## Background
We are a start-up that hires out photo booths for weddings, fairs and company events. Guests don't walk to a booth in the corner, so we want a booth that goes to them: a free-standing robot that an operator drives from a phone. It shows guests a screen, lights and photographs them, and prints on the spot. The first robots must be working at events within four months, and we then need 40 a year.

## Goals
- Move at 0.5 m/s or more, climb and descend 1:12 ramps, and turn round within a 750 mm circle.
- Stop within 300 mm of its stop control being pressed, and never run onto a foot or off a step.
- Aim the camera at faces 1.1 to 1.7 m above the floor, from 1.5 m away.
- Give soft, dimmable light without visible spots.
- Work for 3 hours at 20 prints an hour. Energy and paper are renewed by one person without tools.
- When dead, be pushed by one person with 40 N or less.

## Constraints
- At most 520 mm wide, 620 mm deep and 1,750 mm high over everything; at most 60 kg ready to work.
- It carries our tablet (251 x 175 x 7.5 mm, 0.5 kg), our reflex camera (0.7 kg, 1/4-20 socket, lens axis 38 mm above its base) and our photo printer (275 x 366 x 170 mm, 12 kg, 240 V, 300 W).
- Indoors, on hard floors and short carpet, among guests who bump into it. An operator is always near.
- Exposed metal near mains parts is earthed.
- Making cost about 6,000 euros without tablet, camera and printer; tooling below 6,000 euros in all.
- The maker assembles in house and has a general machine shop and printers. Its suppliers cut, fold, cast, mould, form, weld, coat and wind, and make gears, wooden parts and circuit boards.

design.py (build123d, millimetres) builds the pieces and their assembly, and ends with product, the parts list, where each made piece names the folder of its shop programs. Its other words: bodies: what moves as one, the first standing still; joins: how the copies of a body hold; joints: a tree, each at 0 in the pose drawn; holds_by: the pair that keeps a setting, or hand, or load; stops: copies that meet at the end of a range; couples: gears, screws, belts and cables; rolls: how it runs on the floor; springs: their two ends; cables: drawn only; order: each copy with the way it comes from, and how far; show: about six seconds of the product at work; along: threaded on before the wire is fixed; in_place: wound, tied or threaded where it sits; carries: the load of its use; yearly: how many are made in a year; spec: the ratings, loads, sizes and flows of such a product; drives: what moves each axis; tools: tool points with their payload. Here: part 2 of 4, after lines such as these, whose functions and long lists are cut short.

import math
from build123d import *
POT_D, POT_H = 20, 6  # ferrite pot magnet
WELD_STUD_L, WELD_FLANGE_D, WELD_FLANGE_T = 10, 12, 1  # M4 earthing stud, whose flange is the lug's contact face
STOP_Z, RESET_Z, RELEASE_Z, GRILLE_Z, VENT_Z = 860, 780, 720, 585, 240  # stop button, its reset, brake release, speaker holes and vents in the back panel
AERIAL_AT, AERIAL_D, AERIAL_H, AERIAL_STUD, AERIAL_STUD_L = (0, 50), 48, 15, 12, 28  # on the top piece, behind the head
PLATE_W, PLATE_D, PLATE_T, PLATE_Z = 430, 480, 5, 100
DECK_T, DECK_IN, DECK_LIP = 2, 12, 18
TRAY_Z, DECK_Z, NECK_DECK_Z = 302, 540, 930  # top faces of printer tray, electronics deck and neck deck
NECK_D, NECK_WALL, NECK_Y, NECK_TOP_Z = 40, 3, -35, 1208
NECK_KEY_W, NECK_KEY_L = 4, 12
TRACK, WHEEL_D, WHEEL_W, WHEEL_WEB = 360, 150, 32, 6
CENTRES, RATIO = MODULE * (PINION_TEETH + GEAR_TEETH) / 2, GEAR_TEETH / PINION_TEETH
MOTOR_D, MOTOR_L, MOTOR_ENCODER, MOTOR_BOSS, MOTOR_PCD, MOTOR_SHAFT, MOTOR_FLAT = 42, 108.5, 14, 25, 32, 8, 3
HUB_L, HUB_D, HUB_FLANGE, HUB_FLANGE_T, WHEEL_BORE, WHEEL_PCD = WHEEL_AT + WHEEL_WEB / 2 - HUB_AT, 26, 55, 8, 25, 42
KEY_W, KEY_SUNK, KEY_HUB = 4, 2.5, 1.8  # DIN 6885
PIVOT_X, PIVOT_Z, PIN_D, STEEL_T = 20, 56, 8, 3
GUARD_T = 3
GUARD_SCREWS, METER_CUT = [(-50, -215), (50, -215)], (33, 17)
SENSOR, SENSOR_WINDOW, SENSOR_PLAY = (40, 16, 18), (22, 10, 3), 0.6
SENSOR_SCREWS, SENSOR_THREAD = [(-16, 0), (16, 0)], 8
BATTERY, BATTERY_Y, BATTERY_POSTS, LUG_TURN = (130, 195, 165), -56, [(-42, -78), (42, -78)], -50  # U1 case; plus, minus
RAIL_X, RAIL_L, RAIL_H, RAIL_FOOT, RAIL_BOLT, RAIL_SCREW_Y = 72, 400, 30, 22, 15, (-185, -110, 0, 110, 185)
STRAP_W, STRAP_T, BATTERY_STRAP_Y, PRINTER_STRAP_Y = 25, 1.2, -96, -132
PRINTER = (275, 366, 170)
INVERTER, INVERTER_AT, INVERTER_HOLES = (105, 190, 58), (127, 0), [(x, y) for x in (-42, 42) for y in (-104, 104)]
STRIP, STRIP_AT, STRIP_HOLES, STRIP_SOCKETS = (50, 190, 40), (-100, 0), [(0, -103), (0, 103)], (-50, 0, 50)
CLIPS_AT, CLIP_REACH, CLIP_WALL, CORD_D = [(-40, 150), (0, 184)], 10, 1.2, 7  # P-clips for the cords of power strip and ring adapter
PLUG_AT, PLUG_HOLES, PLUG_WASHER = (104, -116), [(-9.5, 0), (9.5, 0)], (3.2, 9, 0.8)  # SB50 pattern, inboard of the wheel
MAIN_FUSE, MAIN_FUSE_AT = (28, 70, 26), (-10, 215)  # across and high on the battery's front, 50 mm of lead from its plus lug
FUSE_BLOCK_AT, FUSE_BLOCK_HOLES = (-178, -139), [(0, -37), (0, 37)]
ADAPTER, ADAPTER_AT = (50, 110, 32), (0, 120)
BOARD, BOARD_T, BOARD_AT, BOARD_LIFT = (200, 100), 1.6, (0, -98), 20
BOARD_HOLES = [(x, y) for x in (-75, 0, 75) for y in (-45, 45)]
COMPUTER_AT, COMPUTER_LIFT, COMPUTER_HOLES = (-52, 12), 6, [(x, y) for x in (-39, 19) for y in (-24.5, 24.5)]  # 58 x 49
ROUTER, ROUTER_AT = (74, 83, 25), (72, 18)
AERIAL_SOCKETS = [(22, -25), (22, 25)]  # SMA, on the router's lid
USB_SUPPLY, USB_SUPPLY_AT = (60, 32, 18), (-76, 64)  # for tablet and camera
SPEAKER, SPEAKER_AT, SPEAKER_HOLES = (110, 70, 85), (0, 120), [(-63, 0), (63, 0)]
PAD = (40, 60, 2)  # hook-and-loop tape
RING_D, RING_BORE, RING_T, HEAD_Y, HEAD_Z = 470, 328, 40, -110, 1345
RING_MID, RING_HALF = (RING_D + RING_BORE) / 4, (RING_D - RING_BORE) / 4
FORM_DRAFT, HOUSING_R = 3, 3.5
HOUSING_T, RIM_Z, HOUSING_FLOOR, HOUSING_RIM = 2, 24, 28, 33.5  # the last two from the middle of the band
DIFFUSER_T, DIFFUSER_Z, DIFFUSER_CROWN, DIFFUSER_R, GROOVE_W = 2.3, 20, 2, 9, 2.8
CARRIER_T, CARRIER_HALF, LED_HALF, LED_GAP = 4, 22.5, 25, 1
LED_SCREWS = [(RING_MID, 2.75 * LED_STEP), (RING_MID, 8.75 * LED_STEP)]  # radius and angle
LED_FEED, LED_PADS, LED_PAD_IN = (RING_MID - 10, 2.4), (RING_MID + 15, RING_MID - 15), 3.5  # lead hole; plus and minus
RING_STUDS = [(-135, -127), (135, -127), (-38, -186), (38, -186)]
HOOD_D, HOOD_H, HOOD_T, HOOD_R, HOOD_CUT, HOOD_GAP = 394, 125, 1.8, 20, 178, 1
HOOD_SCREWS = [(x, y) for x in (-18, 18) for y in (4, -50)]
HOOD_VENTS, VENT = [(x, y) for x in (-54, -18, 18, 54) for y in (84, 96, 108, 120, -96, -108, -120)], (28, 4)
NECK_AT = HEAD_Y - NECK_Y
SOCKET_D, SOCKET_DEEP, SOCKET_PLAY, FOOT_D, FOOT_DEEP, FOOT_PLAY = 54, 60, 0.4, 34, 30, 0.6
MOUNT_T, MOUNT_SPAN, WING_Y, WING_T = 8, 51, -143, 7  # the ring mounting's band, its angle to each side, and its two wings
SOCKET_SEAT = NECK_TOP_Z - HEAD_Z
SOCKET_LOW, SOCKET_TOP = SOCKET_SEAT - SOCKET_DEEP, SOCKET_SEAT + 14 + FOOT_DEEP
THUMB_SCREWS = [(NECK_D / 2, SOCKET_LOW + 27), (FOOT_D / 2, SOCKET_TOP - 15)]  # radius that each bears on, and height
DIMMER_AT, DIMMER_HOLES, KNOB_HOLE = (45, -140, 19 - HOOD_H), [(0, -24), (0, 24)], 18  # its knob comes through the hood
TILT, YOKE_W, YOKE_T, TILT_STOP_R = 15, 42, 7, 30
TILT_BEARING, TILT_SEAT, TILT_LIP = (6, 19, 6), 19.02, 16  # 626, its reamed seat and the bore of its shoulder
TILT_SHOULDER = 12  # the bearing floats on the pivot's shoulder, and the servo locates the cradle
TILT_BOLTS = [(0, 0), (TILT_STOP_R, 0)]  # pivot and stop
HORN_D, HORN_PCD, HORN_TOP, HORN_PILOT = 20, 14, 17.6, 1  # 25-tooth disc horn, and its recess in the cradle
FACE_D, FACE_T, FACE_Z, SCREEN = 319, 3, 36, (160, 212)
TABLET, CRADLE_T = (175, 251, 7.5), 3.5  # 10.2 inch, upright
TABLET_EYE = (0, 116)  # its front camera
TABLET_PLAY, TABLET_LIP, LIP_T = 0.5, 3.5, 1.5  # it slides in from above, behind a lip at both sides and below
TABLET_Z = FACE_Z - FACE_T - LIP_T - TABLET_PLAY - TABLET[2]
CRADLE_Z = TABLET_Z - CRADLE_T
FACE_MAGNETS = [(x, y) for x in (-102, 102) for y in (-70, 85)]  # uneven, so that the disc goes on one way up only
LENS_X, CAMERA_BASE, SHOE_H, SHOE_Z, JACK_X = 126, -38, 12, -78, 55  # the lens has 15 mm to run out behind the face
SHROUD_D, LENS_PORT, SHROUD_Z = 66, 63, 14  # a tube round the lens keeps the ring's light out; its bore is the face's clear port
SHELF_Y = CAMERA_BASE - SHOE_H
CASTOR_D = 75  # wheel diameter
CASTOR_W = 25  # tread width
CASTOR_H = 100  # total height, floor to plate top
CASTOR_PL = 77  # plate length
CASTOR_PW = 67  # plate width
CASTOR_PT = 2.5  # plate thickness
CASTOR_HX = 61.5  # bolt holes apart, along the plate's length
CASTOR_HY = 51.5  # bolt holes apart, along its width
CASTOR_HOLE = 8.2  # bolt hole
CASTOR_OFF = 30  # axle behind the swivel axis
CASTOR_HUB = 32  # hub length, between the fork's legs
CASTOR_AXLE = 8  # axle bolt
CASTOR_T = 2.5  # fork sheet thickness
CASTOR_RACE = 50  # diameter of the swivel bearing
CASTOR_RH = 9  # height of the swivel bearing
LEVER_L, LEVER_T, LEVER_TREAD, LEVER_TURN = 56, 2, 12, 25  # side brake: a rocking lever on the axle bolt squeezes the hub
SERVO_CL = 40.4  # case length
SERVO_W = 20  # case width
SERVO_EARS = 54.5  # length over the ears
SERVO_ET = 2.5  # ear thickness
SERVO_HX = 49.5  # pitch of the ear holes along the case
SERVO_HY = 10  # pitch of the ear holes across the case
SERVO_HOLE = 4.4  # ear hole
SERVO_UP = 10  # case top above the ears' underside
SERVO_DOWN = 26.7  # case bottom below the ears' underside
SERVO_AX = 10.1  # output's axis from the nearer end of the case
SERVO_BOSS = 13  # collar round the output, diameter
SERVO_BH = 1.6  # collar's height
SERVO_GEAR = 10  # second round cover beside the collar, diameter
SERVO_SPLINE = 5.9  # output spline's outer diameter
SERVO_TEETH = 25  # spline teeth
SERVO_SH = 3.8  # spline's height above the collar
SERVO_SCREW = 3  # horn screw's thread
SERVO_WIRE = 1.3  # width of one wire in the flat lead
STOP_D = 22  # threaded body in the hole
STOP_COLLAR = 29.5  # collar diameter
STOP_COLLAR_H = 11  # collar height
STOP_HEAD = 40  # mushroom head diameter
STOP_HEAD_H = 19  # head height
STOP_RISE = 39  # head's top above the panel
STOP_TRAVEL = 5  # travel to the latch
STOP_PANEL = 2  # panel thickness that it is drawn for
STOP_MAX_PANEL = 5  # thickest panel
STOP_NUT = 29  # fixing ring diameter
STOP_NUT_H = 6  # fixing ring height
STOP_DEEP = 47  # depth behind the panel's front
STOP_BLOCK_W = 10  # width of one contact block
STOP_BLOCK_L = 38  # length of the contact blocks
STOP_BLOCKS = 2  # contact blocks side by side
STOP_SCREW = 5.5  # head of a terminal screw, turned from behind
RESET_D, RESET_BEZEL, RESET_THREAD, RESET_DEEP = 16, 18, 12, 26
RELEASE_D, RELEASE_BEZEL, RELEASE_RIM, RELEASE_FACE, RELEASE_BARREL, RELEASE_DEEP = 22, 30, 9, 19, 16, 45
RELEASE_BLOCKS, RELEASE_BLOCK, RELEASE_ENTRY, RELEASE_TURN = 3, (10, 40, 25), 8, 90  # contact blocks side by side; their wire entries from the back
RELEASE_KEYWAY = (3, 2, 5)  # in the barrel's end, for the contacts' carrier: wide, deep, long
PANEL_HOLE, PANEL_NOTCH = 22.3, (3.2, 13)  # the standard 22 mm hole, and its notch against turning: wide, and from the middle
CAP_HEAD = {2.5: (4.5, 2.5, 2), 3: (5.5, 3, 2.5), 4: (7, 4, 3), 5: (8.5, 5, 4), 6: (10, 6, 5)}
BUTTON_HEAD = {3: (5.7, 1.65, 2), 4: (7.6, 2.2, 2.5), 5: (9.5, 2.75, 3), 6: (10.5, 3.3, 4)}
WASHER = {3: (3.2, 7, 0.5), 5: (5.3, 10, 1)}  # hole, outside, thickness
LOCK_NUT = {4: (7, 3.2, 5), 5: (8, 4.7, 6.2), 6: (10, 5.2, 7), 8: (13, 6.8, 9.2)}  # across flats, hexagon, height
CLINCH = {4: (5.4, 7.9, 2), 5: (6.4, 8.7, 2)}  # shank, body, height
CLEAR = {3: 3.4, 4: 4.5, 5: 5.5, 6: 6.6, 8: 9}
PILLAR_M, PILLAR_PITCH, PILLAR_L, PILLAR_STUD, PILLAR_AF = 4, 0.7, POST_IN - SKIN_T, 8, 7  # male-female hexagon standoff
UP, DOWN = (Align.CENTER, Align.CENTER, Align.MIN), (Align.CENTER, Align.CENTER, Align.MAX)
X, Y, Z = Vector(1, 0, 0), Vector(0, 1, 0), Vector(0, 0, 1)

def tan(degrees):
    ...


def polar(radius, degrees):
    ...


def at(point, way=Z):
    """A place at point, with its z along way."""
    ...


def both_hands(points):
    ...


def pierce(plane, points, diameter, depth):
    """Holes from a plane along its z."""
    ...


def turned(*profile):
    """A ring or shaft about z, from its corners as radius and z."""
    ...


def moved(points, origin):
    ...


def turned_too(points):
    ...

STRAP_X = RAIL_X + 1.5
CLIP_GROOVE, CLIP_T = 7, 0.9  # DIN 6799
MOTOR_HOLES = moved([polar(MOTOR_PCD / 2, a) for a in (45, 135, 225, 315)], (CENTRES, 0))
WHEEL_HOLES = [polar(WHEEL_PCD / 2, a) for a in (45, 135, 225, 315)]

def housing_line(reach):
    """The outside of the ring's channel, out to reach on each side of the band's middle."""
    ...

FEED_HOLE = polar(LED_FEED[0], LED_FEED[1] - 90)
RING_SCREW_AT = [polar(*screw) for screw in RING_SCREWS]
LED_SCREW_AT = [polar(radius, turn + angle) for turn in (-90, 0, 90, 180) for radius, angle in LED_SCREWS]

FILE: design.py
def make_ring_housing():
    with BuildPart() as housing:
        with BuildSketch(Plane.XZ):
            with BuildLine():
                FilletPolyline(*housing_line(HOUSING_RIM), radius=HOUSING_R)
                offset(amount=HOUSING_T, side=Side.LEFT)
            make_face()
        revolve(axis=Axis.Z)
        pierce(Plane.XY, [*RING_STUDS, FEED_HOLE], CLEAR[5], HOUSING_T)
        pierce(Plane.XY, RING_SCREW_AT, CLEAR[3], HOUSING_T)
    return housing.part


def diffuser_section(inset, foot):
    """The crowned section of the lit band, so far inside its outer face and down to z = foot."""
    shoulder = RING_T - DIFFUSER_CROWN - inset
    low, high = (RING_HALF - inset - (z - DIFFUSER_Z) * tan(FORM_DRAFT) for z in (foot, shoulder))
    with BuildSketch(mode=Mode.PRIVATE) as section:
        with BuildLine():
            Polyline((RING_MID - high, shoulder), (RING_MID - low, foot), (RING_MID + low, foot), (RING_MID + high, shoulder))
            ThreePointArc((RING_MID + high, shoulder), (RING_MID, RING_T - inset), (RING_MID - high, shoulder))
        make_face()
        fillet(section.vertices().group_by(Axis.Y)[-1], DIFFUSER_R - inset)
    return section.sketch


GROOVE_Z, GROOVE_HALF = RIM_Z, HOUSING_RIM + 0.3
MOUTH_HALF, MOUTH_ANGLE = HOUSING_RIM + 0.5, 30  # the lead-in that spreads the diffuser's walls over the housing's rims


def make_diffuser():
    with BuildPart() as diffuser:
        with BuildSketch(Plane.XZ):
            add(diffuser_section(0, DIFFUSER_Z))
            add(diffuser_section(DIFFUSER_T, DIFFUSER_Z - 1), mode=Mode.SUBTRACT)
            with Locations((RING_MID, GROOVE_Z + GROOVE_W / 2)):
                Rectangle(2 * GROOVE_HALF, GROOVE_W, mode=Mode.SUBTRACT)  # snaps over the housing's rims
            with Locations((RING_MID, DIFFUSER_Z)):
                Trapezoid(2 * MOUTH_HALF, GROOVE_Z - DIFFUSER_Z, 90 - MOUTH_ANGLE, align=(Align.CENTER, Align.MIN), mode=Mode.SUBTRACT)
        revolve(axis=Axis.Z)
    return diffuser.part


def make_led_carrier():
    with BuildPart() as carrier:  # spreads the LEDs' heat
        Cylinder(RING_MID + CARRIER_HALF, CARRIER_T, align=UP)
        pierce(Plane.XY, [(0, 0)], 2 * (RING_MID - CARRIER_HALF), CARRIER_T)
        pierce(Plane.XY, [FEED_HOLE], 14, CARRIER_T)
        pierce(Plane.XY, RING_STUDS, 5, CARRIER_T)
        pierce(Plane.XY, RING_SCREW_AT + LED_SCREW_AT, 3, CARRIER_T)  # M3
    return carrier.part


def make_led_board():
    with BuildPart() as board:
        with BuildSketch():
            Circle(RING_MID + LED_HALF)
            Circle(RING_MID - LED_HALF, mode=Mode.SUBTRACT)
            with Locations((LED_GAP / 2, LED_GAP / 2)):
                Rectangle(RING_D, RING_D, align=Align.MIN, mode=Mode.INTERSECT)
        extrude(amount=BOARD_T)
        pierce(Plane.XY, [polar(*screw) for screw in LED_SCREWS], 3.2, BOARD_T)
        pierce(Plane.XY, [polar(*LED_FEED)], 5, BOARD_T)
    return board.part


def hood_line(foot):
    """The inside of the hood, from its axis down to z = foot."""
    crown = HOOD_H - HOOD_T
    return [(0, crown), (HOOD_D / 2 - HOOD_T - crown * tan(FORM_DRAFT), crown), (HOOD_D / 2 - HOOD_T - foot * tan(FORM_DRAFT), foot)]


KNOB_AT = (-DIMMER_AT[0], DIMMER_AT[1])  # seen from behind


def make_hood():
    with BuildPart() as hood:
        with BuildSketch(Plane.XZ):
            with BuildLine():
                FilletPolyline(*hood_line(-5), radius=HOOD_R)
                offset(amount=HOOD_T, side=Side.LEFT)
            make_face()
        revolve(axis=Axis.Z)
        split(bisect_by=Plane.XY)
        split(bisect_by=Plane.XZ.offset(HOOD_CUT), keep=Keep.BOTTOM)  # open below, for the ring mounting and for air
        with BuildSketch(Plane.XY.offset(HOOD_H - HOOD_T)):
            with Locations(*HOOD_VENTS):
                SlotOverall(*VENT)
            with Locations(*HOOD_SCREWS):
                Circle(CLEAR[4] / 2)
            with Locations(KNOB_AT):
                Circle(KNOB_HOLE / 2)
        extrude(amount=HOOD_T, mode=Mode.SUBTRACT)
    return hood.part


def along_neck(y):
    """A plane on the neck's axis at height y in the head, with z upward and y backward."""
    return Plane((0, y, NECK_AT), x_dir=X, z_dir=Y)


def sideways(x):
    """A plane across the tilt axis, with x backward, y up and z to the right."""
    return Plane((x, 0, 0), x_dir=-Z, z_dir=X)


def make_ring_mounting():
    outer, inner = HOOD_D / 2 - 4, RING_BORE / 2 + 5
    with BuildPart() as mounting:
        with BuildSketch():
            Circle(outer)
            Polygon((0, 0), polar(400, -90 - MOUNT_SPAN), polar(400, -90 + MOUNT_SPAN), align=None, mode=Mode.INTERSECT)
            with Locations((0, SOCKET_LOW)):
                Rectangle(140, 24, align=(Align.CENTER, Align.MIN))
            Circle(inner, mode=Mode.SUBTRACT)
            fillet(vertices().filter_by(lambda v: abs(v.X) > 100), 6)
        extrude(amount=-MOUNT_T)
        with BuildSketch(along_neck(SOCKET_LOW)):
            Polygon((-70, NECK_AT), (70, NECK_AT), (70, 4), (14, 25), (-14, 25), (-70, 4), align=None)
        extrude(amount=4)
        with BuildSketch(along_neck(WING_Y)):  # wings from the socket to the outer studs
            front = NECK_AT + MOUNT_T - 1
            Polygon(*mirrored([(22, -33), (101, front), (127, front), (127, front + 7), (20, 17)]), align=None)
        extrude(amount=WING_T)
        with BuildSketch(Plane.XY.offset(DIMMER_AT[2])):  # the dimmer's seat
            with Locations((DIMMER_AT[0] + 7, DIMMER_AT[1])):
                RectangleRounded(DIMMER_AT[0] - 3, 56, 3, align=(Align.MAX, Align.CENTER))
        extrude(amount=MOUNT_T + 4)
        with BuildSketch(along_neck(SOCKET_LOW)):
            Circle(SOCKET_D / 2)
        extrude(amount=SOCKET_TOP - SOCKET_LOW)
        with BuildSketch(sideways(-22), sideways(15)):  # webs
            Polygon((1, SOCKET_LOW), (-NECK_AT, SOCKET_LOW), (-NECK_AT, SOCKET_SEAT - 8), (50, SOCKET_SEAT - 8), (14, -inner - 2), (1, -inner - 2), align=None)
        extrude(amount=7)
        for radius, y in THUMB_SCREWS:
            with BuildSketch(sideways(-radius - 13)):
                with Locations((-NECK_AT, y)):
                    Circle(8)
            extrude(amount=13)
            pierce(sideways(-radius - 13), [(-NECK_AT, y)], 6, 8)  # M5 insert
            pierce(sideways(-radius - 13), [(-NECK_AT, y)], CLEAR[5], 16)
        pierce(along_neck(SOCKET_LOW), [(0, 0)], NECK_D + SOCKET_PLAY, SOCKET_DEEP)
        pierce(along_neck(SOCKET_LOW), [(0, 0)], 28, SOCKET_TOP - SOCKET_LOW)
        pierce(along_neck(SOCKET_TOP - FOOT_DEEP - 0.5), [(0, 0)], FOOT_D + FOOT_PLAY, FOOT_DEEP + 0.5)
        chamfer(mounting.edges().filter_by(GeomType.CIRCLE).filter_by(lambda e: 17 < e.radius < 21 and min(abs(e.arc_center.Y - y) for y in (SOCKET_LOW, SOCKET_TOP)) < 0.01), 1)
        with BuildSketch(along_neck(SOCKET_SEAT)):  # key for the neck's slot
            with Locations((0, -NECK_D / 2)):
                Rectangle(NECK_KEY_W, 5)
        extrude(amount=-NECK_KEY_L)
        with BuildSketch(along_neck(SOCKET_TOP)):  # keyway for the servo mount
            with Locations((0, -FOOT_D / 2)):
                Rectangle(NECK_KEY_W + 0.4, 5)
        extrude(amount=-NECK_KEY_L - 1, mode=Mode.SUBTRACT)
        pierce(sideways(0), [(-NECK_AT, SOCKET_SEAT + 7)], 12, SOCKET_D)  # the ring's lead and its plug leave here
        pierce(Plane.XY.offset(-MOUNT_T), [*RING_STUDS, FEED_HOLE], CLEAR[5], MOUNT_T)
        pierce(Plane.XY.offset(DIMMER_AT[2]), moved(DIMMER_HOLES, DIMMER_AT), 2.3, MOUNT_T)
    return mounting.part


HOOD_BACK = HOOD_GAP + HOOD_H - HOOD_T
SERVO_MID = SERVO_CL / 2 - SERVO_AX
SERVO_SCREWS = [(SERVO_MID + x, y) for x in (-SERVO_HX / 2, SERVO_HX / 2) for y in (-SERVO_HY / 2, SERVO_HY / 2)]  # backward and up


def make_servo_mount():
    half, neck = YOKE_W / 2, -NECK_AT
    with BuildPart() as mount:
        with BuildSketch(sideways(-half)):
            Polygon((-19.5, 14), (-19.5, -14), (neck - 23, SOCKET_TOP), (neck + 25, SOCKET_TOP), (HOOD_BACK, -60), (HOOD_BACK, 14), align=None)
            fillet(vertices().group_by(Axis.X)[0], 3)
        extrude(amount=YOKE_W)
        with BuildSketch(sideways(YOKE_T - half)):  # open between the cheeks, but for a floor and a front web
            Polygon((-30, 20), (-30, -15), (-12, -15), (neck - 19, SOCKET_TOP + 8), (130, SOCKET_TOP + 8), (130, 20), align=None)
        extrude(amount=YOKE_W - 2 * YOKE_T, mode=Mode.SUBTRACT)
        with BuildSketch(sideways(-half)):
            Polygon((48, 2), (28, -26), (62, -68), (92, -68), (96, 2), align=None)
            fillet(vertices(), 8)
        extrude(amount=YOKE_W, mode=Mode.SUBTRACT)
        with BuildSketch(Plane.XY.offset(-HOOD_BACK)):  # the hood's bosses
            with Locations(*HOOD_SCREWS):
                Circle(5.5)
        extrude(amount=12)
        pierce(Plane.XY.offset(-HOOD_BACK), HOOD_SCREWS, 5, 9)  # M4 inserts
        with BuildSketch(along_neck(SOCKET_TOP)):
            Circle(FOOT_D / 2)
        extrude(amount=-FOOT_DEEP)
        chamfer(mount.edges().group_by(Axis.Y)[0], 1)
        with BuildSketch(along_neck(SOCKET_TOP)):
            with Locations((0, -FOOT_D / 2)):
                Rectangle(NECK_KEY_W, 4)
        extrude(amount=-NECK_KEY_L)
        pierce(along_neck(SOCKET_TOP - FOOT_DEEP), [(0, 0)], 25, FOOT_DEEP + 10)
        with BuildSketch(sideways(-half)):  # standard servo window, with a notch for the lead
            with Locations((SERVO_MID, 0)):
                Rectangle(SERVO_CL + 0.5, SERVO_W + 0.5)
                Rectangle(SERVO_CL + 4, 3)
        extrude(amount=YOKE_T, mode=Mode.SUBTRACT)
        pierce(sideways(-half), SERVO_SCREWS, 2.3, YOKE_T)
        with BuildSketch(sideways(half)):  # bosses for pivot and stop
            with Locations(*TILT_BOLTS):
                Circle(6)
        extrude(amount=-YOKE_T - 3)
        pierce(sideways(half - 8), TILT_BOLTS, 6, 8)  # M5 inserts
        pierce(sideways(half - YOKE_T - 3), TILT_BOLTS, CLEAR[5], YOKE_T)
    return mount.part


HORN_X, CHEEK_X, CHEEK_T = -YOKE_W / 2 - HORN_TOP, YOKE_W / 2 + HORN_PILOT + 0.5, 8.5
BEARING_X = CHEEK_X + CHEEK_T - TILT_BEARING[2]
HORN_SCREWS, SHOE_SCREWS = [(0, -HORN_PCD / 2), (0, HORN_PCD / 2)], [(-14, 0), (14, 0)]
SHELF = Plane((LENS_X, SHELF_Y, SHOE_Z), x_dir=X, z_dir=Y)


def make_cradle():
    w, h, high = TABLET[0] + 2 * TABLET_PLAY, TABLET[1], FACE_Z - FACE_T - CRADLE_Z - 0.2
    standing = (Align.CENTER, Align.MIN)
    with BuildPart() as cradle:
        with BuildSketch(Plane.XY.offset(CRADLE_Z)):
            RectangleRounded(w + 5, h + 5, 13)
            with Locations(*FACE_MAGNETS):
                Circle(9)
            with Locations(*[(math.copysign(w / 2 + 7, x), y) for x, y in FACE_MAGNETS]):
                Rectangle(14, 18)
            with Locations((w / 2 + 7, 0)):
                Rectangle(14, 30)
        extrude(amount=high)
        with BuildSketch(Plane.XY.offset(SHROUD_Z)):  # lens shroud
            with Locations((LENS_X, 0)):
                Circle(SHROUD_D / 2)
        extrude(amount=CRADLE_Z + high - SHROUD_Z)
        pierce(Plane.XY.offset(SHROUD_Z), [(LENS_X, 0)], LENS_PORT, FACE_Z)
        with BuildSketch(Plane.XY.offset(TABLET_Z)):  # the tablet's slide; it is drawn out upward, over the ring, with the face tilted down
            with Locations((0, -h / 2)):
                RectangleRounded(w, 2 * h, 10, align=standing)
        extrude(amount=TABLET[2] + TABLET_PLAY, mode=Mode.SUBTRACT)
        with BuildSketch(Plane.XY.offset(TABLET_Z)):
            with Locations((0, TABLET_LIP - h / 2)):
                RectangleRounded(w - 2 * TABLET_LIP, 2 * h, 7, align=standing)  # between the lips
            Polygon(*mirrored([(w / 2 - TABLET_LIP, h / 2 - 22), (w / 2 + 1, h / 2 - 14), (w, h / 2 - 14), (w, h)]), align=None)  # lead-in
            with Locations((0, -h / 2)):
                Rectangle(24, 12)  # charging plug
        extrude(amount=high, mode=Mode.SUBTRACT)
        with BuildSketch(Plane.XY.offset(CRADLE_Z)):
            with Locations((CHEEK_X - 0.2, 0)):
                RectangleRounded(55, 70, 4, align=(Align.MAX, Align.CENTER))  # the servo and the mount's nose swing in here
            with GridLocations(76, 156, 2, 2):
                RectangleRounded(60, 56, 10)
        extrude(amount=CRADLE_T, mode=Mode.SUBTRACT)
        pierce(Plane.XY.offset(FACE_Z - FACE_T - 6), FACE_MAGNETS, 12.3, 6)
        for x, thick, radius in ((HORN_X - 6, 6 + HORN_PILOT, 15), (CHEEK_X, CHEEK_T, 24)):
            with BuildSketch(sideways(x)):
                Circle(radius)
                Polygon((0, radius), (-CRADLE_Z, 44), (-CRADLE_Z, -44), (0, -radius), align=None)
                with Locations((-CRADLE_Z, 0)):
                    Rectangle(10, 60, align=(Align.MAX, Align.CENTER), mode=Mode.SUBTRACT)
            extrude(amount=thick)
        pierce(sideways(HORN_X), [(0, 0)], HORN_D + 0.3, HORN_PILOT)
        pierce(sideways(HORN_X - 6), [(0, 0)], 6.5, 6)
        pierce(sideways(HORN_X - 6), HORN_SCREWS, CLEAR[3], 6)
        for width, mode in ((22, Mode.ADD), (10, Mode.SUBTRACT)):  # a lobe, and in it a slot whose ends stop the face 2.4 degrees past its range
            with BuildSketch(sideways(CHEEK_X)):
                Circle(TILT_STOP_R + width / 2)
                Circle(TILT_STOP_R - width / 2, mode=Mode.SUBTRACT)
                Polygon((0, 0), polar(60, -TILT - 1), polar(60, TILT + 1), align=None, mode=Mode.INTERSECT)
                with Locations(polar(TILT_STOP_R, -TILT - 1), polar(TILT_STOP_R, TILT + 1)):
                    Circle(width / 2 + 0.01)
            extrude(amount=CHEEK_T, mode=mode)
        pierce(sideways(CHEEK_X), [(0, 0)], TILT_LIP, CHEEK_T)
        pierce(sideways(BEARING_X), [(0, 0)], TILT_SEAT, TILT_BEARING[2])
        with Locations(sideways(BEARING_X).location):  # the drill's point forms the shoulder
            Cone(0, TILT_SEAT / 2, TILT_SEAT / 2 / tan(59), align=DOWN, mode=Mode.SUBTRACT)
        chamfer(cradle.edges().filter_by(GeomType.CIRCLE).filter_by(lambda e: abs(e.radius - TILT_SEAT / 2) < 0.01).sort_by(Axis.X)[-1], 0.5)
        with BuildSketch(SHELF):  # camera shelf and its web
            Polygon((-40, SHOE_Z - CRADLE_Z), (-20, SHOE_Z - CRADLE_Z), (26, -30), (26, 26), (-40, 26), align=None)
        extrude(amount=-6)
        with BuildSketch(sideways(LENS_X - 40)):
            Polygon((-CRADLE_Z, SHELF_Y), (-CRADLE_Z, -108), (26 - SHOE_Z, SHELF_Y - 10), (26 - SHOE_Z, SHELF_Y), align=None)
        extrude(amount=6)
        pierce(SHELF.offset(-6), SHOE_SCREWS, CLEAR[4], 6)
    return cradle.part


def make_face_disc():
    with BuildPart() as face:  # clear, painted black on its back and edge but for LENS_PORT: the dark shroud behind that keeps the face closed and black
        with BuildSketch():
            Circle(FACE_D / 2)
            RectangleRounded(*SCREEN, 3, mode=Mode.SUBTRACT)
        extrude(amount=FACE_T)
        pierce(Plane.XY, [TABLET_EYE], 8, FACE_T)
    return face.part


def make_motor_board():
    with BuildPart() as board:
        Box(*BOARD, BOARD_T, align=UP)
        pierce(Plane.XY, BOARD_HOLES, 3.2, BOARD_T)
    return board.part


def block(size, z=0.0, centre=(0, 0), radius=0.0, mode=Mode.ADD):
    """An upright box from z upward, with rounded corners."""
    with BuildSketch(Plane.XY.offset(z)) as outline:
        with Locations(centre):
            RectangleRounded(size[0], size[1], radius) if radius else Rectangle(size[0], size[1])
    extrude(outline.sketch, amount=size[2], mode=mode)


def make_gear_motor():
    with BuildPart() as motor:
        turned((0, -MOTOR_L - MOTOR_ENCODER), (19, -MOTOR_L - MOTOR_ENCODER), (19, -MOTOR_L), (20.9, -MOTOR_L), (20.9, -42), (20.4, -42), (20.4, -41.5), (MOTOR_D / 2, -41.5),
               (MOTOR_D / 2, 0), (MOTOR_BOSS / 2, 0), (MOTOR_BOSS / 2, 2.5), (MOTOR_SHAFT / 2 + 0.1, 2.5), (MOTOR_SHAFT / 2 + 0.1, -8), (0, -8))
        pierce(Plane.XY.offset(-8), moved(MOTOR_HOLES, (-CENTRES, 0)), 4, 8)
        block((24, 8, 4), -MOTOR_L - MOTOR_ENCODER - 4)  # keyed socket for power and encoder
    return motor.part


def make_motor_shaft():
    with BuildPart() as shaft:
        turned((0, -8), (MOTOR_SHAFT / 2, -8), (MOTOR_SHAFT / 2, 21.6), (MOTOR_SHAFT / 2 - 0.4, 22), (0, 22))
        block((4, MOTOR_SHAFT, 16), 6, (MOTOR_FLAT + 2, 0), mode=Mode.SUBTRACT)
    return shaft.part


def make_drive_wheel():
    r, w, web = WHEEL_D / 2, WHEEL_W / 2, WHEEL_WEB / 2
    with BuildPart() as wheel:
        turned((WHEEL_BORE / 2, -web), (54, -web), (56, -w), (r, -w), (r, w), (56, w), (54, web), (WHEEL_BORE / 2, web))
        fillet(wheel.edges().filter_by(GeomType.CIRCLE).filter_by(lambda e: e.radius > r - 1), 5)
        pierce(Plane.XY.offset(-web), WHEEL_HOLES, CLEAR[5], WHEEL_WEB)
        pierce(Plane.XY.offset(-web), [polar(41, 60 * k) for k in range(6)], 18, WHEEL_WEB)
    return wheel.part


def make_battery():
    w, d, h = BATTERY
    with BuildPart() as battery:
        block(BATTERY, radius=4)
        block((w - 24, 22, 6), h - 6, (0, 40), 3, Mode.SUBTRACT)  # the handle lies folded in the lid
        block((w - 28, 12, 5), h - 6, (0, 40), 3)
        for post in BATTERY_POSTS:
            block((16, 16, 3), h, post, 2)
        pierce(Plane.XY.offset(h - 7), BATTERY_POSTS, 6, 10)
    return battery.part


def make_cable_lug(stud, barrel):
    with BuildPart() as lug:
        with BuildSketch():
            with Locations((stud * 0.75, 0)):
                SlotCenterToCenter(1.5 * stud, 2 * stud)
            Circle(stud / 2 + 0.2, mode=Mode.SUBTRACT)
        extrude(amount=1)
        with BuildSketch(Plane.YZ.offset(1.7 * stud)):
            with Locations((0, barrel / 2)):
                Circle(barrel / 2 + 0.01)
        extrude(amount=2 * stud)
    return lug.part


def make_terminal_cover():
    with BuildPart() as cover:
        block((30, 26, 12.5), -3, (2, 0), 12)
        block((12, 11, 9.5), 0, (16, 0))
        block((27, 23, 11.2), -3, (2, 0), 10.5, Mode.SUBTRACT)
        pierce(Plane.YZ, [(0, 4)], 8.1, 23)
        block((12, 7, 7), -3, (17, 0), mode=Mode.SUBTRACT)  # it clips over the lug's barrel
    return cover.part


def make_cord_clip():
    middle = (CLIP_REACH, CORD_D / 2 + CLIP_WALL)
    with BuildPart() as clip:
        with BuildSketch(Plane.YZ):
            Polygon((-5, 0), (CLIP_REACH, 0), (CLIP_REACH, 2 * CLIP_WALL), (-5, 2 * CLIP_WALL), align=None)
            with Locations(middle):
                Circle(middle[1])
                Circle(CORD_D / 2, mode=Mode.SUBTRACT)
        extrude(amount=5, both=True)
        pierce(Plane.XY, [(0, 0)], 4.3, 2 * CLIP_WALL)
    return clip.part


def make_strap(inside, buckled):
    """A loop round these corners, with its cam buckle on the run that starts at the corner of that number."""
    start, end = (Vector(x, 0, z) for x, z in inside[buckled:buckled + 2])
    run = (end - start).normalized()
    with BuildPart() as strap:
        with BuildSketch(Plane.XZ):
            Polygon(*inside, align=None)
            offset(amount=STRAP_T)
            Polygon(*inside, align=None, mode=Mode.SUBTRACT)
        extrude(amount=STRAP_W / 2, both=True)
        with BuildSketch(Plane((start + end) / 2, x_dir=run, z_dir=Y.cross(run))):
            RectangleRounded(34, STRAP_W + 6, 3)
        extrude(amount=8)
    return strap.part


def mirrored(half):
    return [*half, *[(-x, z) for x, z in reversed(half)]]


def make_battery_strap():
    return make_strap(mirrored([(STRAP_X + 0.5, -PLATE_T), (STRAP_X + 0.5, RAIL_H + 5), (BATTERY[0] / 2, STEEL_T + BATTERY[2])]), 3)


def make_printer_strap():
    return make_strap(mirrored([(PRINTER[0] / 2 + 0.4, -DECK_T), (PRINTER[0] / 2 + 0.4, PRINTER[2])]), 1)


def make_battery_plug():
    with BuildPart() as plug:
        block((37, 44, 16), radius=2)
        block((33, 8, 6), 5, (0, 22), mode=Mode.SUBTRACT)
        pierce(Plane.XY, PLUG_HOLES, 3.6, 16)
    return plug.part


def make_main_fuse():
    with BuildPart() as holder:  # a lead goes in at each end
        block(MAIN_FUSE, radius=4)
    return holder.part


def make_fuse_block():
    with BuildPart() as fuses:
        block((52, 84, 3), radius=4)
        block((52, 64, 20), radius=3)
        for x in (-8, 8):
            for y in (-18, 0, 18):
                block((5, 16, 9), 20, (x, y))
        pierce(Plane.XY, FUSE_BLOCK_HOLES, CLEAR[4], 3)
    return fuses.part


def make_voltage_display():
    w, h = METER_CUT[0] - 0.4, METER_CUT[1] - 0.4
    with BuildPart() as meter:
        block((w + 4, h + 3, 1), -1, radius=1)
        block((w, h, 14))
        block((w + 1.4, 6, 1), GUARD_T + 0.05)  # barbs on its two spring arms
        for hand in (-1, 1):
            block((2, 8, 10), 1, (hand * (w / 2 - 2), 0), mode=Mode.SUBTRACT)
    return meter.part


def make_range_sensor():
    """On the panel's inner face, looking along -z."""
    with BuildPart() as sensor:
        block(SENSOR, radius=2)
        block(SENSOR_WINDOW, -SENSOR_WINDOW[2], radius=2)
        pierce(Plane.XY, SENSOR_SCREWS, 3, SENSOR_THREAD)
        block((8, 9, 4), SENSOR[2] - 7, (-SENSOR[0] / 2, 0), mode=Mode.SUBTRACT)  # USB C
    return sensor.part


def make_inverter():
    w, d, h = INVERTER
    with BuildPart() as inverter:
        block((w, d + 30, 2), radius=3)
        block(INVERTER)
        for k in range(-4, 5):
            block((5, d - 8, 3), h - 3, (11 * k, 0), mode=Mode.SUBTRACT)  # cooling ribs
        for x in (-22, 22):
            block((16, 18, 14), 30, (x, d / 2 + 9), 3)  # battery terminals
        block((14, 4, 20), 20, (32, -d / 2 - 2))  # switch
        pierce(Plane((-16, -d / 2, 30), z_dir=Y), [(0, 0)], 37, 17)  # outlet
        pierce(Plane.XY, INVERTER_HOLES, CLEAR[4], 2)
    return inverter.part


def make_power_strip():
    w, d, h = STRIP
    with BuildPart() as strip:
        block((24, d + 30, 2), radius=4)
        block(STRIP, radius=6)
        pierce(Plane.XY.offset(h - 17), [(0, y) for y in STRIP_SOCKETS], 37, 17)
        block((20, 12, 3), h, (0, -83), 1)  # switch
        pierce(Plane.XY, STRIP_HOLES, CLEAR[4], 2)
    return strip.part


def make_mains_plug():
    with BuildPart() as plug:
        turned((0, -17), (18.5, -17), (18.5, 2), (14, 12), (6, 20), (0, 20))
    return plug.part


def make_printer():
    w, d, h = PRINTER
    with BuildPart() as printer:
        block((w, d, h - 4), 4, radius=10)
        for foot in turned_too(both_hands([(110, 150)])):
            block((24, 24, 4), 0, foot, 4)
        block((170, 40, 8), 62, (0, d / 2), mode=Mode.SUBTRACT)  # prints leave here
        block((200, 2, 40), 10, (0, d / 2), mode=Mode.SUBTRACT)  # offcut tray
        block((w, 1, 0.6), h - 0.6, (0, 60), mode=Mode.SUBTRACT)  # ribbon drawer
        for k in range(6):
            block((110, 4, 4), 90 + 10 * k, (0, -d / 2), mode=Mode.SUBTRACT)
        block((24, 32, 20), 50, (-100, -d / 2), mode=Mode.SUBTRACT)  # IEC C14 inlet
        block((12, 16, 11), 54, (100, -d / 2), mode=Mode.SUBTRACT)  # USB B
    return printer.part


def make_printer_plug():
    with BuildPart() as plug:  # right-angled IEC C13
        block((24, 16, 20), -10, (0, 8))
        block((36, 16, 24), -12, (-4, -8), 3)
    return plug.part


def make_usb_plug():
    with BuildPart() as plug:  # right-angled USB B
        block((12, 8, 11), -5.5, (0, 4))
        block((24, 14, 14), -7, (4, -7), 2)
    return plug.part


def make_ring_adapter():
    with BuildPart() as adapter:
        block(ADAPTER, radius=5)
        fillet(adapter.edges().group_by(Axis.Z)[-1], 3)
    return adapter.part


def make_tape_pad():
    with BuildPart() as pad:
        block(PAD)
    return pad.part


def make_computer():
    with BuildPart() as computer:
        block((85, 56, BOARD_T), radius=3)
        block((21, 16, 13.5), BOARD_T, (34, 18))  # Ethernet
        for y in (-19, -1):
            block((17, 13.5, 15.5), BOARD_T, (36, y))  # USB
        block((15, 15, 8), BOARD_T, (-13, 3))  # processor under its heat sink
        block((51, 5, 8.5), BOARD_T, (-10, 24.5))  # header for power and the serial link
        pierce(Plane.XY, COMPUTER_HOLES, 2.7, BOARD_T)
    return computer.part


def make_router():
    w, d, h = ROUTER
    with BuildPart() as router:
        block(ROUTER, radius=3)
        block((16, 16, 13), 5, (-w / 2, 10), mode=Mode.SUBTRACT)  # Ethernet
        with Locations(*[(x, y, h) for x, y in AERIAL_SOCKETS]):
            Cylinder(4, 10, align=UP)
    return router.part


def make_aerial():
    with BuildPart() as aerial:
        Cylinder(AERIAL_D / 2, AERIAL_H, align=UP)
        fillet(aerial.edges().group_by(Axis.Z)[-1], 8)
        Cylinder(AERIAL_STUD / 2, AERIAL_STUD_L, align=DOWN)
        pierce(Plane.XY.offset(-AERIAL_STUD_L), [(0, 0)], 7, 10)  # its two leads leave through the stud
    return aerial.part

def make_usb_supply():
    with BuildPart() as supply:
        block(USB_SUPPLY, radius=3)
        for y in (-8, 8):
            block((16, 13, 6), 6, (USB_SUPPLY[0] / 2, y), mode=Mode.SUBTRACT)  # USB A
    return supply.part


def make_reset_button():
    with BuildPart() as button:  # its 1 mm of travel isn't drawn
        turned((0, -RESET_DEEP), (7, -RESET_DEEP), (7, -RESET_THREAD), (RESET_D / 2, -RESET_THREAD), (RESET_D / 2, 0), (RESET_BEZEL / 2, 0), (RESET_BEZEL / 2, 1), (RESET_D / 2, 2),
               (6, 2), (6, 1.5), (0, 1.5))
    return button.part


def make_release_switch():
    r = RELEASE_D / 2
    with BuildPart() as body:
        turned((0, -RELEASE_BARREL), (r, -RELEASE_BARREL), (r, 0), (RELEASE_BEZEL / 2, 0), (RELEASE_BEZEL / 2, RELEASE_RIM - 1.5), (RELEASE_BEZEL / 2 - 1.5, RELEASE_RIM),
               (RELEASE_FACE / 2 + 0.15, RELEASE_RIM), (RELEASE_FACE / 2 + 0.15, 2), (0, 2))
        block((PANEL_NOTCH[0] - 0.4, 3, 1.4), -1.4, (0, r))  # lug in the panel's notch
        block((RELEASE_KEYWAY[0] + 0.2, 2 * RELEASE_KEYWAY[1] + 0.2, RELEASE_KEYWAY[2]), -RELEASE_BARREL, (0, r), mode=Mode.SUBTRACT)
    return body.part


def make_release_lock():
    with BuildPart() as lock:  # with its key drawn out, as the robot runs
        turned((0, 2), (RELEASE_FACE / 2, 2), (RELEASE_FACE / 2, RELEASE_RIM + 0.9), (RELEASE_FACE / 2 - 0.6, RELEASE_RIM + 1.5), (0, RELEASE_RIM + 1.5))
        block((2, 8, RELEASE_RIM), 4, mode=Mode.SUBTRACT)
    return lock.part


def make_release_contacts():
    wide, long, deep = RELEASE_BLOCK
    with BuildPart() as contacts:
        block((RELEASE_BLOCKS * wide, 34, 8), deep - RELEASE_DEEP)  # carrier, clamped on the barrel
        pierce(Plane.XY.offset(-RELEASE_BARREL), [(0, 0)], RELEASE_D + 0.1, RELEASE_BARREL)
        block((RELEASE_KEYWAY[0], 2 * RELEASE_KEYWAY[1], RELEASE_KEYWAY[2] - 1), -RELEASE_BARREL, (0, RELEASE_D / 2))
        with Locations((0, 0, -RELEASE_DEEP)):
            with GridLocations(wide, 0, RELEASE_BLOCKS, 1):
                Box(wide - 0.2, long, deep, align=UP)
            with GridLocations(wide, long - 10, RELEASE_BLOCKS, 2):
                Cylinder(3.3, 3, align=UP, mode=Mode.SUBTRACT)  # terminal screws, sunk
        with Locations((0, 0, RELEASE_ENTRY - RELEASE_DEEP)):
            with GridLocations(wide, long, RELEASE_BLOCKS, 2):
                Box(5, 8, 4, mode=Mode.SUBTRACT)
    return contacts.part


def make_speaker():
    w, d, h = SPEAKER
    with BuildPart() as speaker:
        block((w + 30, 30, 2), radius=4)
        block(SPEAKER, radius=5)
        with Locations(at((0, d / 2, GRILLE_Z - DECK_Z), -Y)):
            Cone(34, 10, 12, align=UP, mode=Mode.SUBTRACT)
        pierce(Plane.XY, SPEAKER_HOLES, CLEAR[4], 2)
    return speaker.part


def make_dimmer():
    with BuildPart() as dimmer:
        block((14, 56, 2.5), radius=3)
        block((30, 38, 16), radius=2)
        Cylinder(7, 31, align=UP)  # knob with switch
        pierce(Plane.XY, DIMMER_HOLES, 3.2, 2.5)
    return dimmer.part


def make_tablet():
    with BuildPart() as tablet:
        block(TABLET, radius=10)
        fillet(tablet.edges().group_by(Axis.Z)[0], 2)
        pierce(Plane((JACK_X, TABLET[1] / 2, TABLET[2] / 2), z_dir=-Y), [(0, 0)], 3.5, 14)  # 3.5 mm audio socket
        block((9, 16, 3), 2.25, (0, -TABLET[1] / 2), mode=Mode.SUBTRACT)  # charging socket
    return tablet.part


def make_camera():
    """On its tripod socket, with z up and the lens toward -y."""
    axis = -CAMERA_BASE
    with BuildPart() as camera:
        block((122, 46, 76), 0, (-12, 0), 8)
        block((28, 26, 72), 0, (-59, -26), 9)  # grip
        block((46, 54, 93), 0, (0, -4), 9)  # mirror box and prism
        with Locations(at((0, -28, axis), -Y)):
            Cylinder(33, 60, align=UP)
            Cylinder(30, 68, align=UP)  # the front barrel runs out 10 mm more
        pierce(Plane((0, -96, axis), z_dir=Y), [(0, 0)], 52, 3)
        pierce(Plane.XY, [(0, 0)], 6.35, 6)  # 1/4-20 UNC
        block((8, 9, 5), 40, (-73, 0), mode=Mode.SUBTRACT)  # USB
    return camera.part


def dovetail(play):
    return mirrored([(19 + play, 6), (16 + play, 10), (16 + play, SHOE_H)])


def make_camera_shoe():
    with BuildPart() as shoe:
        block((50, 48, SHOE_H - 1), radius=3)
        with BuildSketch(Plane.XZ.offset(20.1)):
            Polygon(*dovetail(0.15), align=None)
        extrude(amount=-50, mode=Mode.SUBTRACT)
        block((8, 1.5, 0.6), 6, (0, 21))  # the catch clicks in behind the plate
        for x in (-4.5, 4.5):
            block((1, 26, 6), 0, (x, 11), mode=Mode.SUBTRACT)
        block((8, 26, 4.5), 0, (0, 11), mode=Mode.SUBTRACT)
        pierce(Plane.XY, SHOE_SCREWS, 4, 6)
    return shoe.part


def make_camera_plate():
    with BuildPart() as plate:  # 38 mm dovetail
        with BuildSketch(Plane.XZ):
            Polygon(*dovetail(0), align=None)
        extrude(amount=20, both=True)
        pierce(Plane.XY, [(0, 0)], 6.6, SHOE_H)
        pierce(Plane.XY, [(0, 0)], 15, SHOE_H - 2.5)
    return plate.part


def make_camera_screw():
    with BuildPart() as screw:
        turned((0, -7), (3.175, -7), (3.175, 0), (7, 0), (7, 2.5), (0, 2.5))
        block((14, 1.5, 1.2), 1.3, mode=Mode.SUBTRACT)
    return screw.part


def make_castor_plate():
    with BuildPart() as plate:
        with Locations((0, 0, -CASTOR_PT / 2)):
            Box(CASTOR_PL, CASTOR_PW, CASTOR_PT)
        fillet(plate.edges().filter_by(Axis.Z), 2.5 * CASTOR_PT)
        with GridLocations(CASTOR_HX, CASTOR_HY, 2, 2):
            Hole(CASTOR_HOLE / 2)
        with Locations((0, 0, -CASTOR_PT)):  # upper ball race
            Cone(0.36 * CASTOR_RACE, 0.46 * CASTOR_RACE, 0.45 * CASTOR_RH, rotation=(180, 0, 0), align=(Align.CENTER, Align.CENTER, Align.MIN))
        floor = CASTOR_PT + CASTOR_RH + CASTOR_T
        with Locations((0, 0, -floor / 2 - 0.2)):  # king pin, riveted under the fork
            Cylinder(CASTOR_AXLE / 2 + 1, floor + 0.4 - CASTOR_PT)
        with Locations((0, 0, -floor - 0.2)):
            Cone(0.8 * CASTOR_AXLE + 1, 0.6 * CASTOR_AXLE, 0.3 * CASTOR_AXLE, rotation=(180, 0, 0), align=(Align.CENTER, Align.CENTER, Align.MIN))
        Cylinder(0.8 * CASTOR_AXLE, CASTOR_PT, mode=Mode.SUBTRACT)  # the pin's head lies sunk in the plate
    return plate.part


def make_castor_fork():
    top, axle = -CASTOR_PT - CASTOR_RH, CASTOR_D / 2 - CASTOR_H
    with BuildPart() as fork:
        with BuildSketch(Plane.YZ):  # bent sheet: a crown and two legs
            with Locations((0, top - CASTOR_H)):
                RectangleRounded(CASTOR_HUB + 2 * CASTOR_T, 2 * CASTOR_H, 2.5 * CASTOR_T)
                RectangleRounded(CASTOR_HUB, 2 * CASTOR_H - 2 * CASTOR_T, 1.5 * CASTOR_T, mode=Mode.SUBTRACT)
        extrude(amount=2 * CASTOR_D, both=True)
        with BuildSketch(Plane.XZ):  # outline from the side
            with Locations((-CASTOR_OFF, axle)):
                Circle(1.3 * CASTOR_AXLE)
            with Locations((0, top - CASTOR_RH / 2)):
                Rectangle(CASTOR_RACE, CASTOR_RH)
            make_hull()
        extrude(amount=CASTOR_D, both=True, mode=Mode.INTERSECT)
        with Locations((0, 0, top)):  # lower ball race
            Cone(CASTOR_RACE / 2, 0.46 * CASTOR_RACE, 0.5 * CASTOR_RH, align=(Align.CENTER, Align.CENTER, Align.MIN))
        with Locations((0, 0, top)):
            Cylinder(CASTOR_AXLE / 2 + 1.1, 3 * CASTOR_RH, mode=Mode.SUBTRACT)
        with Locations(Location((-CASTOR_OFF, 0, axle), (90, 0, 0))):
            Cylinder(CASTOR_AXLE / 2, CASTOR_HUB + 2 * CASTOR_T + CASTOR_AXLE)
        for side, gap in ((-1, 0), (1, LEVER_T + 0.2)):  # bolt head, and the nut outside the brake lever
            with BuildSketch(Plane((-CASTOR_OFF, side * (CASTOR_HUB / 2 + CASTOR_T + gap), axle), (1, 0, 0), (0, side, 0))):
                RegularPolygon(0.8 * CASTOR_AXLE, 6, major_radius=False)
            extrude(amount=0.65 * CASTOR_AXLE)
    return fork.part


def make_castor_lever():
    beside_leg = Plane((-CASTOR_OFF, CASTOR_HUB / 2 + CASTOR_T + 0.1, CASTOR_D / 2 - CASTOR_H), x_dir=X, z_dir=Y)
    with BuildPart() as lever:  # a toe reaches it under the hem; its cam isn't drawn
        with BuildSketch(beside_leg):
            Circle(1.3 * CASTOR_AXLE)
            Rectangle(LEVER_L, LEVER_TREAD)
            Circle(CASTOR_AXLE / 2 + 0.1, mode=Mode.SUBTRACT)
        extrude(amount=LEVER_T)
        with BuildSketch(beside_leg):  # treads for on and off
            with Locations(*both_hands([((LEVER_L - LEVER_TREAD) / 2, (LEVER_T - LEVER_TREAD) / 2)])):
                Rectangle(LEVER_TREAD, LEVER_T)
        extrude(amount=LEVER_TREAD)
    return lever.part


def make_castor_wheel():
    with BuildPart() as wheel:
        with Locations(Location((-CASTOR_OFF, 0, CASTOR_D / 2 - CASTOR_H), (90, 0, 0))):
            Cylinder(CASTOR_D / 2, CASTOR_W)
        fillet(wheel.edges().filter_by(GeomType.CIRCLE), 0.16 * CASTOR_W)
        for side in (-1, 1):
            with Locations(Location((-CASTOR_OFF, side * CASTOR_W / 2, CASTOR_D / 2 - CASTOR_H), (90, 0, 0))):
                Cylinder(0.38 * CASTOR_D, 0.06 * CASTOR_W, mode=Mode.SUBTRACT)  # the rim lies in from the tread
                Cylinder(0.33 * CASTOR_D, 0.6 * CASTOR_W, mode=Mode.SUBTRACT)
        with Locations(Location((-CASTOR_OFF, 0, CASTOR_D / 2 - CASTOR_H), (90, 0, 0))):
            Cylinder(0.9 * CASTOR_AXLE + 2, CASTOR_HUB - 0.4)
            Cylinder(CASTOR_AXLE / 2 + 0.1, 2 * CASTOR_HUB, mode=Mode.SUBTRACT)
    return wheel.part


def make_stop_body():
    with BuildPart() as body:
        Cylinder(STOP_COLLAR / 2, STOP_COLLAR_H, align=(Align.CENTER, Align.CENTER, Align.MIN))
        fillet(body.edges().group_by(Axis.Z)[-1], 1.2)
        Cylinder(STOP_D / 2, STOP_MAX_PANEL + STOP_NUT_H + 2, rotation=(180, 0, 0), align=(Align.CENTER, Align.CENTER, Align.MIN))
        with Locations((0, 0, STOP_COLLAR_H)):
            Cylinder(0.41 * STOP_D + 0.15, 2 * STOP_TRAVEL + 2, mode=Mode.SUBTRACT)  # the head's stem slides here
    return body.part


def make_stop_head():
    with BuildPart() as head:
        with Locations((0, 0, STOP_RISE - STOP_HEAD_H / 2)):
            Cylinder(STOP_HEAD / 2, STOP_HEAD_H)
        fillet(head.edges().group_by(Axis.Z)[-1], 0.5 * STOP_HEAD_H)
        fillet(head.edges().group_by(Axis.Z)[0], 1.5)
        with Locations((0, 0, STOP_COLLAR_H - 0.8)):
            Cylinder(0.41 * STOP_D, STOP_RISE - STOP_COLLAR_H - 2, align=(Align.CENTER, Align.CENTER, Align.MIN))
        with BuildSketch(Plane.XY.offset(STOP_RISE)):  # arrows that show the way to turn
            for a in (0, 120, 240):
                SlotArc(CenterArc((0, 0), 0.19 * STOP_HEAD, a, 60), 0.035 * STOP_HEAD)
                with Locations(Location((0.19 * STOP_HEAD * math.cos(math.radians(a)), 0.19 * STOP_HEAD * math.sin(math.radians(a)), 0), (0, 0, a + 30))):
                    RegularPolygon(0.07 * STOP_HEAD, 3)
        extrude(amount=-0.7, mode=Mode.SUBTRACT)
    return head.part


def make_stop_nut():
    with BuildPart() as nut:
        with Locations((0, 0, -STOP_PANEL - STOP_NUT_H / 2)):
            Cylinder(STOP_NUT / 2, STOP_NUT_H)
            with PolarLocations(STOP_NUT / 2, 12):
                Cylinder(0.05 * STOP_NUT, STOP_NUT_H, mode=Mode.SUBTRACT)
            Cylinder(STOP_D / 2, STOP_NUT_H, mode=Mode.SUBTRACT)
    return nut.part


def make_stop_contacts():
    top = -STOP_MAX_PANEL - STOP_NUT_H - 2
    with BuildPart() as contacts:
        with Locations((0, 0, top - 3)):
            Box(STOP_COLLAR, STOP_COLLAR, 6)  # coupling on the body's end
        fillet(contacts.edges().filter_by(Axis.Z), 2)
        with Locations((0, 0, (top - 6 - STOP_DEEP) / 2)):
            with GridLocations(STOP_BLOCK_W, 0, STOP_BLOCKS, 1):
                Box(STOP_BLOCK_W - 0.3, STOP_BLOCK_L, STOP_DEEP + top - 6)
        with GridLocations(STOP_BLOCK_W, STOP_BLOCK_L, STOP_BLOCKS, 2):
            with Locations((0, 0, 8 - STOP_DEEP)):
                Box(4.5, 12, 4.5, mode=Mode.SUBTRACT)  # the wire goes in at the block's end
        with GridLocations(STOP_BLOCK_W, STOP_BLOCK_L - 10, STOP_BLOCKS, 2):
            with Locations((0, 0, -STOP_DEEP)):
                Cylinder(STOP_SCREW / 2 + 0.5, 6, mode=Mode.SUBTRACT)
            with Locations((0, 0, 2.2 - STOP_DEEP)):
                Cylinder(STOP_SCREW / 2, 2.4)  # terminal screw, sunk
            with Locations((0, 0, 1 - STOP_DEEP)):
                Box(STOP_SCREW, 1, 1.6, mode=Mode.SUBTRACT)
    return contacts.part


def make_servo_case():
    mid = SERVO_AX - SERVO_CL / 2
    with BuildPart() as case:
        with Locations((mid, 0, (SERVO_UP - SERVO_DOWN) / 2)):
            Box(SERVO_CL, SERVO_W, SERVO_UP + SERVO_DOWN)
        fillet(case.edges().filter_by(Axis.Z), SERVO_W * 0.05)
        for z in (SERVO_UP - 0.28 * (SERVO_UP + SERVO_DOWN) * 0.5, 0.25 * SERVO_UP - 0.75 * SERVO_DOWN):  # seams between lid, middle and floor
            with BuildSketch(Plane.XY.offset(z)):
                with Locations((mid, 0)):
                    Rectangle(SERVO_CL + 1, SERVO_W + 1)
                    Rectangle(SERVO_CL - 0.5, SERVO_W - 0.5, mode=Mode.SUBTRACT)
            extrude(amount=0.25, mode=Mode.SUBTRACT)
        with BuildSketch():
            with Locations((mid, 0)):
                RectangleRounded(SERVO_EARS, SERVO_W, SERVO_W * 0.08)
                with Locations(*[(x, y) for x in (-SERVO_HX / 2, SERVO_HX / 2) for y in (-SERVO_HY / 2, SERVO_HY / 2)]):
                    Circle(SERVO_HOLE / 2, mode=Mode.SUBTRACT)
        extrude(amount=SERVO_ET)
        with Locations((0, 0, SERVO_UP + SERVO_BH / 2)):
            Cylinder(SERVO_BOSS / 2, SERVO_BH)
        with Locations((-SERVO_BOSS / 2 - SERVO_GEAR * 0.15, 0, SERVO_UP + SERVO_BH / 2)):
            Cylinder(SERVO_GEAR / 2, SERVO_BH)
        with Locations((0, 0, SERVO_UP + SERVO_BH)):
            Hole(SERVO_SPLINE / 2 + 0.2, 2)
        with Locations((SERVO_AX, 0, 4 - SERVO_DOWN)):
            Box(3, 3 * SERVO_WIRE + 0.6, SERVO_WIRE + 0.6, mode=Mode.SUBTRACT)  # where the lead comes out
    return case.part


def make_servo_output():
    low, top = SERVO_UP + SERVO_BH - 2, SERVO_UP + SERVO_BH + SERVO_SH
    with BuildPart() as output:
        with Locations((0, 0, (low + top) / 2)):
            Cylinder(SERVO_SPLINE / 2, top - low)
        with Locations((0, 0, top - SERVO_SH / 2 + 0.2)):
            with PolarLocations(SERVO_SPLINE / 2, SERVO_TEETH):
                Box(0.1 * SERVO_SPLINE, 1.3 * SERVO_SPLINE / SERVO_TEETH, SERVO_SH - 0.4, mode=Mode.SUBTRACT)  # between the teeth
        with Locations((0, 0, top)):
            Hole(SERVO_SCREW / 2, SERVO_SH + 1)
    return output.part


def make_servo_horn():
    low, top = SERVO_UP + SERVO_BH + 0.5, SERVO_UP + SERVO_BH + SERVO_SH
    with BuildPart() as horn:
        turned((SERVO_SPLINE / 2, low), (4.5, low), (4.5, HORN_TOP - 3.5), (HORN_D / 2, HORN_TOP - 3.5), (HORN_D / 2, HORN_TOP), (1.6, HORN_TOP), (1.6, top), (SERVO_SPLINE / 2, top))
        pierce(Plane.XY.offset(HORN_TOP - 3.5), HORN_SCREWS, 3, 3.5)
    return horn.part


def make_pot_magnet():
    with BuildPart() as magnet:
        turned((2.25, 0), (POT_D / 2, 0), (POT_D / 2, POT_H), (4.6, POT_H), (4.6, POT_H - 0.5), (2.25, POT_H - 2.85))
    return magnet.part


def make_snap_bushing(hole, panel):
    r, low = hole / 2 - 0.05, -panel - 0.1
    with BuildPart() as bushing:
        turned((r - 1, 1.5), (r - 1, low - 3), (r - 0.4, low - 3), (r + 0.45, low - 0.4), (r + 0.45, low), (r, low), (r, 0), (r + 2, 0), (r + 2, 1.5))
        with PolarLocations(r, 6):  # slits between its fingers
            Box(4, 1.2, 3 - low, align=DOWN, mode=Mode.SUBTRACT)
    return bushing.part


# ================================================================ standard parts
def hexagon(across, z, height, mode=Mode.ADD):
    with BuildSketch(Plane.XY.offset(z)) as flats:
        RegularPolygon(across / 2, 6, major_radius=False)
    extrude(flats.sketch, amount=height, mode=mode)


def make_ring(bore, outside, low, high):
    with BuildPart() as ring:
        turned((bore / 2, low), (outside / 2, low), (outside / 2, high), (bore / 2, high))
    return ring.part


def make_cap_screw(d, length):
    head, high, key = CAP_HEAD[d]
    with BuildPart() as screw:
        turned((0, -length), (d / 2, -length), (d / 2, 0), (head / 2, 0), (head / 2, high), (0, high))
        hexagon(key, high / 2, high, Mode.SUBTRACT)
    return screw.part


def make_button_screw(d, length):
    head, high, key = BUTTON_HEAD[d]
    with BuildPart() as screw:
        turned((0, -length), (d / 2, -length), (d / 2, 0), (head / 2, 0), (head / 2, 0.15 * high), (0.42 * head, 0.55 * high), (0.27 * head, high), (0, high))
        hexagon(key, 0.4 * high, high, Mode.SUBTRACT)
    return screw.part


def make_sunk_screw(d, length):
    with BuildPart() as screw:
        turned((0, -length), (d / 2, -length), (d / 2, -0.62 * d), (1.12 * d, 0), (0, 0))
        hexagon(CAP_HEAD[d][2] - 0.5, -0.4 * d, d, Mode.SUBTRACT)
    return screw.part


def make_tapping_screw(d, length):
    with BuildPart() as screw:
        turned((0, -length), (0.1 * d, -length), (d / 2, 0.8 * d - length), (d / 2, 0), (0.95 * d, 0), (0.95 * d, 0.45 * d), (0.65 * d, 0.8 * d), (0, 0.8 * d))
    return screw.part


def make_hex_bolt(d, length):
    with BuildPart() as bolt:
        Cylinder(d / 2, length, align=DOWN)
        hexagon(LOCK_NUT[d][0], 0, 0.66 * d)
    return bolt.part


def make_set_screw(d, length):
    with BuildPart() as screw:
        Cylinder(d / 2, length, align=DOWN)
        hexagon(d / 2, -d / 2, d, Mode.SUBTRACT)
    return screw.part


def make_thumb_screw(d, length):
    high, knurl = 2 * d + 1.5, d / 2 + 1.5
    with BuildPart() as screw:  # DIN 464
        turned((0, -length), (d / 2, -length), (d / 2, 0), (d, 0), (d, high - knurl), (2 * d, high - knurl), (2 * d, high), (0, high))
    return screw.part


def make_shoulder_screw():
    r = TILT_BEARING[0] / 2 - 0.01
    with BuildPart() as screw:  # ISO 7379, on the face of its shoulder
        turned((0, -9.5), (2.5, -9.5), (2.5, 0), (r, 0), (r, TILT_SHOULDER), (5, TILT_SHOULDER), (5, TILT_SHOULDER + 4.5), (0, TILT_SHOULDER + 4.5))
        hexagon(3, TILT_SHOULDER + 2, 3, Mode.SUBTRACT)
    return screw.part


def make_panel_nut(d):
    with BuildPart() as nut:
        hexagon(d + 4, 0, 3)
        pierce(Plane.XY, [(0, 0)], d, 3)
    return nut.part


def make_weld_stud():
    with BuildPart() as stud:
        Cylinder(WELD_FLANGE_D / 2, WELD_FLANGE_T, align=DOWN)
        Cylinder(2, WELD_STUD_L - WELD_FLANGE_T, align=UP)
    return stud.part


def make_washer(d):
    hole, outside, thick = WASHER[d]
    return make_ring(hole, outside, 0, thick)


def make_lock_nut(d):
    across, flats, high = LOCK_NUT[d]
    with BuildPart() as nut:
        hexagon(across, 0, flats)
        Cylinder(0.46 * across, high, align=UP)
        pierce(Plane.XY, [(0, 0)], d, high)
    return nut.part


def make_clinch_nut(d):
    shank, body, high = CLINCH[d]
    with BuildPart() as nut:
        turned((d / 2, -0.9), (shank / 2, -0.9), (shank / 2, 0), (body / 2, 0), (body / 2, high), (d / 2, high))
    return nut.part


def make_hex_standoff():
    with BuildPart() as standoff:
        Cylinder(0.59 * PILLAR_AF, PILLAR_L, align=UP)
        chamfer(standoff.edges().filter_by(GeomType.CIRCLE), 0.08 * PILLAR_AF)
        with BuildSketch():
            RegularPolygon(PILLAR_AF / 2, 6, major_radius=False, rotation=30)
        extrude(amount=PILLAR_L, mode=Mode.INTERSECT)
        with Locations((0, 0, PILLAR_L)):
            Cylinder(PILLAR_M / 2, PILLAR_STUD, align=DOWN, mode=Mode.SUBTRACT)
        Cylinder(PILLAR_M / 2 - 0.65 * PILLAR_PITCH, 1.5 * PILLAR_PITCH, align=DOWN)  # undercut
        with Locations((0, 0, -1.5 * PILLAR_PITCH)):
            Cylinder(PILLAR_M / 2, PILLAR_STUD - 1.5 * PILLAR_PITCH, align=DOWN)
        chamfer(standoff.edges().group_by(Axis.Z)[0], 0.6 * PILLAR_PITCH)
    return standoff.part


def make_key(length):
    with BuildPart() as key:
        with BuildSketch():
            SlotOverall(length, KEY_W)
        extrude(amount=KEY_W)
    return key.part


def make_bush():
    with BuildPart() as bush:
        turned((PIN_D / 2 + 0.02, -4.5), (5, -4.5), (5, 0), (7.5, 0), (7.5, 1), (PIN_D / 2 + 0.02, 1))
    return bush.part


def make_clip():
    with BuildPart() as clip:
        with BuildSketch():
            Circle(CLIP_GROOVE)
            Circle(CLIP_GROOVE / 2, mode=Mode.SUBTRACT)
            Polygon((0, -2.5), (8, -3.5), (8, 3.5), (0, 2.5), align=None, mode=Mode.SUBTRACT)
        extrude(amount=CLIP_T)
    return clip.part


# ================================================================ places
def spots(points, z, way=Z, base=Location()):
    return [base * at((x, y, z), way) for x, y in points]
